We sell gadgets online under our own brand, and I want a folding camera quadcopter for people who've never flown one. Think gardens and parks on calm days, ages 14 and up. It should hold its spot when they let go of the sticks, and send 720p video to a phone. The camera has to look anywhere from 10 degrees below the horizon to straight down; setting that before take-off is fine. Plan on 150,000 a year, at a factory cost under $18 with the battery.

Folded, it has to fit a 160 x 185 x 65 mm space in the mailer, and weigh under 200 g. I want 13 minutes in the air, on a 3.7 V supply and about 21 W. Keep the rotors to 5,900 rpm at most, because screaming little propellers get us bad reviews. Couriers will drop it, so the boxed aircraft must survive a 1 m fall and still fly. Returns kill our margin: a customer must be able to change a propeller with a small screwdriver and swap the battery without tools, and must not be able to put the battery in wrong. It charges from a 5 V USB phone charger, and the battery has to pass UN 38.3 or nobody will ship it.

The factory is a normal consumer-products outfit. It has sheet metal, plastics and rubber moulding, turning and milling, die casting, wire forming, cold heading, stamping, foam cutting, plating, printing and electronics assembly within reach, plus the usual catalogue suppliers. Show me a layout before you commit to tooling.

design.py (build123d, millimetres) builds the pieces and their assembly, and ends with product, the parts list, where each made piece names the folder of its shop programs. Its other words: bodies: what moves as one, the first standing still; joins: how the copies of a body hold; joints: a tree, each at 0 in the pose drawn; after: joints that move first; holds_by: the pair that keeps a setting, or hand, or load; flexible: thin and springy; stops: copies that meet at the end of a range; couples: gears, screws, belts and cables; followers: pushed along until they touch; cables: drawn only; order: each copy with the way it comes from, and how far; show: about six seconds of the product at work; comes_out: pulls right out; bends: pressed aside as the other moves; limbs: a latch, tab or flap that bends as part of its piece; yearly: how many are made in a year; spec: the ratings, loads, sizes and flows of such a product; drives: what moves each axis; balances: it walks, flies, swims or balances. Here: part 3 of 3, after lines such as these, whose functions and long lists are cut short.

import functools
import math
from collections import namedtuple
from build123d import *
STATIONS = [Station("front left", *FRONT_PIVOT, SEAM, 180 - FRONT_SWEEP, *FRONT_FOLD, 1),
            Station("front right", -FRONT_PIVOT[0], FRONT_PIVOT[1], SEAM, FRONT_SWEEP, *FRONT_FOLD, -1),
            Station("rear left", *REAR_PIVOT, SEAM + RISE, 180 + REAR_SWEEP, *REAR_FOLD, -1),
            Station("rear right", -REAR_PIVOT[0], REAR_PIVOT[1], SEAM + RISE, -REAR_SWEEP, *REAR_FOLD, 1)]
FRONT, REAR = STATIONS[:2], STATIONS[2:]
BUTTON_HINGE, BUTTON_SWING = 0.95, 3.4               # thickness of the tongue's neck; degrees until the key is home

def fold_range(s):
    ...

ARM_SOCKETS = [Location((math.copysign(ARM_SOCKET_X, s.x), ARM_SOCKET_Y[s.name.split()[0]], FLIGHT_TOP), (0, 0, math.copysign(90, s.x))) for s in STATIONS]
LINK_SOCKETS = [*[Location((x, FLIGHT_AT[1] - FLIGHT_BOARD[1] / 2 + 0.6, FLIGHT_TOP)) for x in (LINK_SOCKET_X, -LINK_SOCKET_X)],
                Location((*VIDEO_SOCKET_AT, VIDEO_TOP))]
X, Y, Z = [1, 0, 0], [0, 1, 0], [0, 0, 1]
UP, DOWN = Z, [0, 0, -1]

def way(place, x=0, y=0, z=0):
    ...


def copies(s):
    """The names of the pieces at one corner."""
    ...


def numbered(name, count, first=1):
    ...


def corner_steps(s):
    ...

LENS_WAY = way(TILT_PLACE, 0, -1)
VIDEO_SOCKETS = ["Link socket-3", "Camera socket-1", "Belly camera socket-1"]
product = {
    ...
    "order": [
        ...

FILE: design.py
        {"put": ["Belly camera-1", *numbered("Aerial", 2)], "from": UP, "travel": 30},
        {"group": "camera", "steps": [
            {"put": ["Camera shell-1"]}, {"put": ["Camera-1"], "from": [-1, 0, 0], "travel": 10}, {"put": ["Camera shell-2"], "from": [-1, 0, 0], "travel": 10},
            {"put": ["Lens ring-1"], "from": LENS_WAY, "travel": 5}, {"put": ["Lens window-1"], "from": LENS_WAY, "travel": 5},
            {"put": ["Friction ring-1"], "from": X, "travel": 5}, {"put": ["Friction ring-2"], "from": [-1, 0, 0], "travel": 5}]},
        {"put": ["@camera"], "from": UP, "travel": 30},
        {"put": ["Nose lamp board-1"], "from": UP, "travel": 10},
        {"group": "video", "steps": [{"put": ["Video board-1"]}, {"put": VIDEO_SOCKETS, "from": UP, "travel": 5}]},
        {"put": ["@video"], "from": UP, "travel": 20},
        {"put": numbered("Board screw", 2, 5), "from": UP, "travel": 8},
        {"group": "flight", "steps": [
            {"put": ["Flight board-1"]}, {"put": [*numbered("Arm socket", 4), *numbered("Link socket", 2), "Aerial socket-1", "Barometer pad-1"], "from": UP, "travel": 8},
            {"put": ["Power switch-1", "Power switch key-1"], "from": UP, "travel": 5}, {"put": ["Blade plug-1"], "from": DOWN, "travel": 5}]},
        {"put": ["@flight"], "from": UP, "travel": 25},
        {"put": numbered("Board screw", 4), "from": UP, "travel": 8},
        *[step for s in STATIONS for step in (corner_steps(s), {"put": [f"@{s.name}"], "from": UP, "travel": 45})],
        {"put": ["Aerial plug-1"], "from": UP, "travel": 5},
        *[{"put": [f"{kind} plug-{k}"], "from": way(place, 0, -1), "travel": 7 if kind == "Arm" else 4}
          for kind, places in (("Arm", ARM_SOCKETS), ("Link", LINK_SOCKETS)) for k, place in enumerate(places, 1)],
        {"group": "cover", "steps": [{"put": ["Top cover-1"]}, {"put": ["Light strip-1"], "from": [0, -1, 0], "travel": 5},
                                     {"put": numbered("Detent spring", 4), "from": DOWN, "travel": 12}]},
        {"put": ["@cover"], "from": UP, "travel": 40},
        {"put": numbered("Pivot screw", 4), "from": UP, "travel": 8},
        {"put": numbered("Shell screw", 4), "from": DOWN, "travel": 8},
        {"put": [copies(s)["prop"] for s in STATIONS], "from": UP, "travel": 15},
        {"put": numbered("Propeller screw", 4), "from": UP, "travel": 8},
        {"put": numbered("Dome", 4), "from": UP, "travel": 8},
        {"group": "battery", "steps": [
            {"put": ["Battery base-1"]}, {"group": "protection", "steps": [{"put": ["Battery board-1"]}, {"put": ["Blade socket-1", "USB socket-1", "Charger-1"], "from": UP, "travel": 5}]},
            {"put": ["@protection"], "from": UP, "travel": 10},
            {"group": "cell", "steps": [{"put": ["Cell-1"]}, {"put": ["Cell pad-1"], "from": [0, -1, 0], "travel": 5}, {"put": ["Cell pad-2"], "from": UP, "travel": 5}]},
            {"put": ["@cell"], "from": UP, "travel": 15}, {"put": ["Battery lid-1"], "from": UP, "travel": 15}]},
        {"put": ["@battery"], "from": Y, "travel": 85},
    ],
    "show": [
        {"move": {f"{s.name} {joint}": fold_range(s) for s in FRONT for joint in ("fold", "rotor")}, "seconds": 1.2},
        {"move": {f"{s.name} rotor": fold_range(s) - 90 for s in FRONT}, "seconds": 0.3},
        {"move": {f"{s.name} {joint}": fold_range(s) for s in REAR for joint in ("fold", "rotor")}, "seconds": 1.2},
        {"move": {"camera tilt": 50}, "seconds": 0.5},
        {"move": {"camera tilt": -22, "power button": BUTTON_SWING}, "seconds": 0.5},
        {"move": {"power button": 0}, "light": True, "seconds": 0.2},
        {"move": {f"{s.name} rotor": fold_range(s) + 1800 for s in STATIONS}, "seconds": 2.8, "steady": True},
    ],
    "spec": {"size": [145, 170, 60], "grams": 165, "volts": 3.7, "watts": 21, "run_hours": 0.22, "use": "toy, outdoor", "rpm": 5900},
}
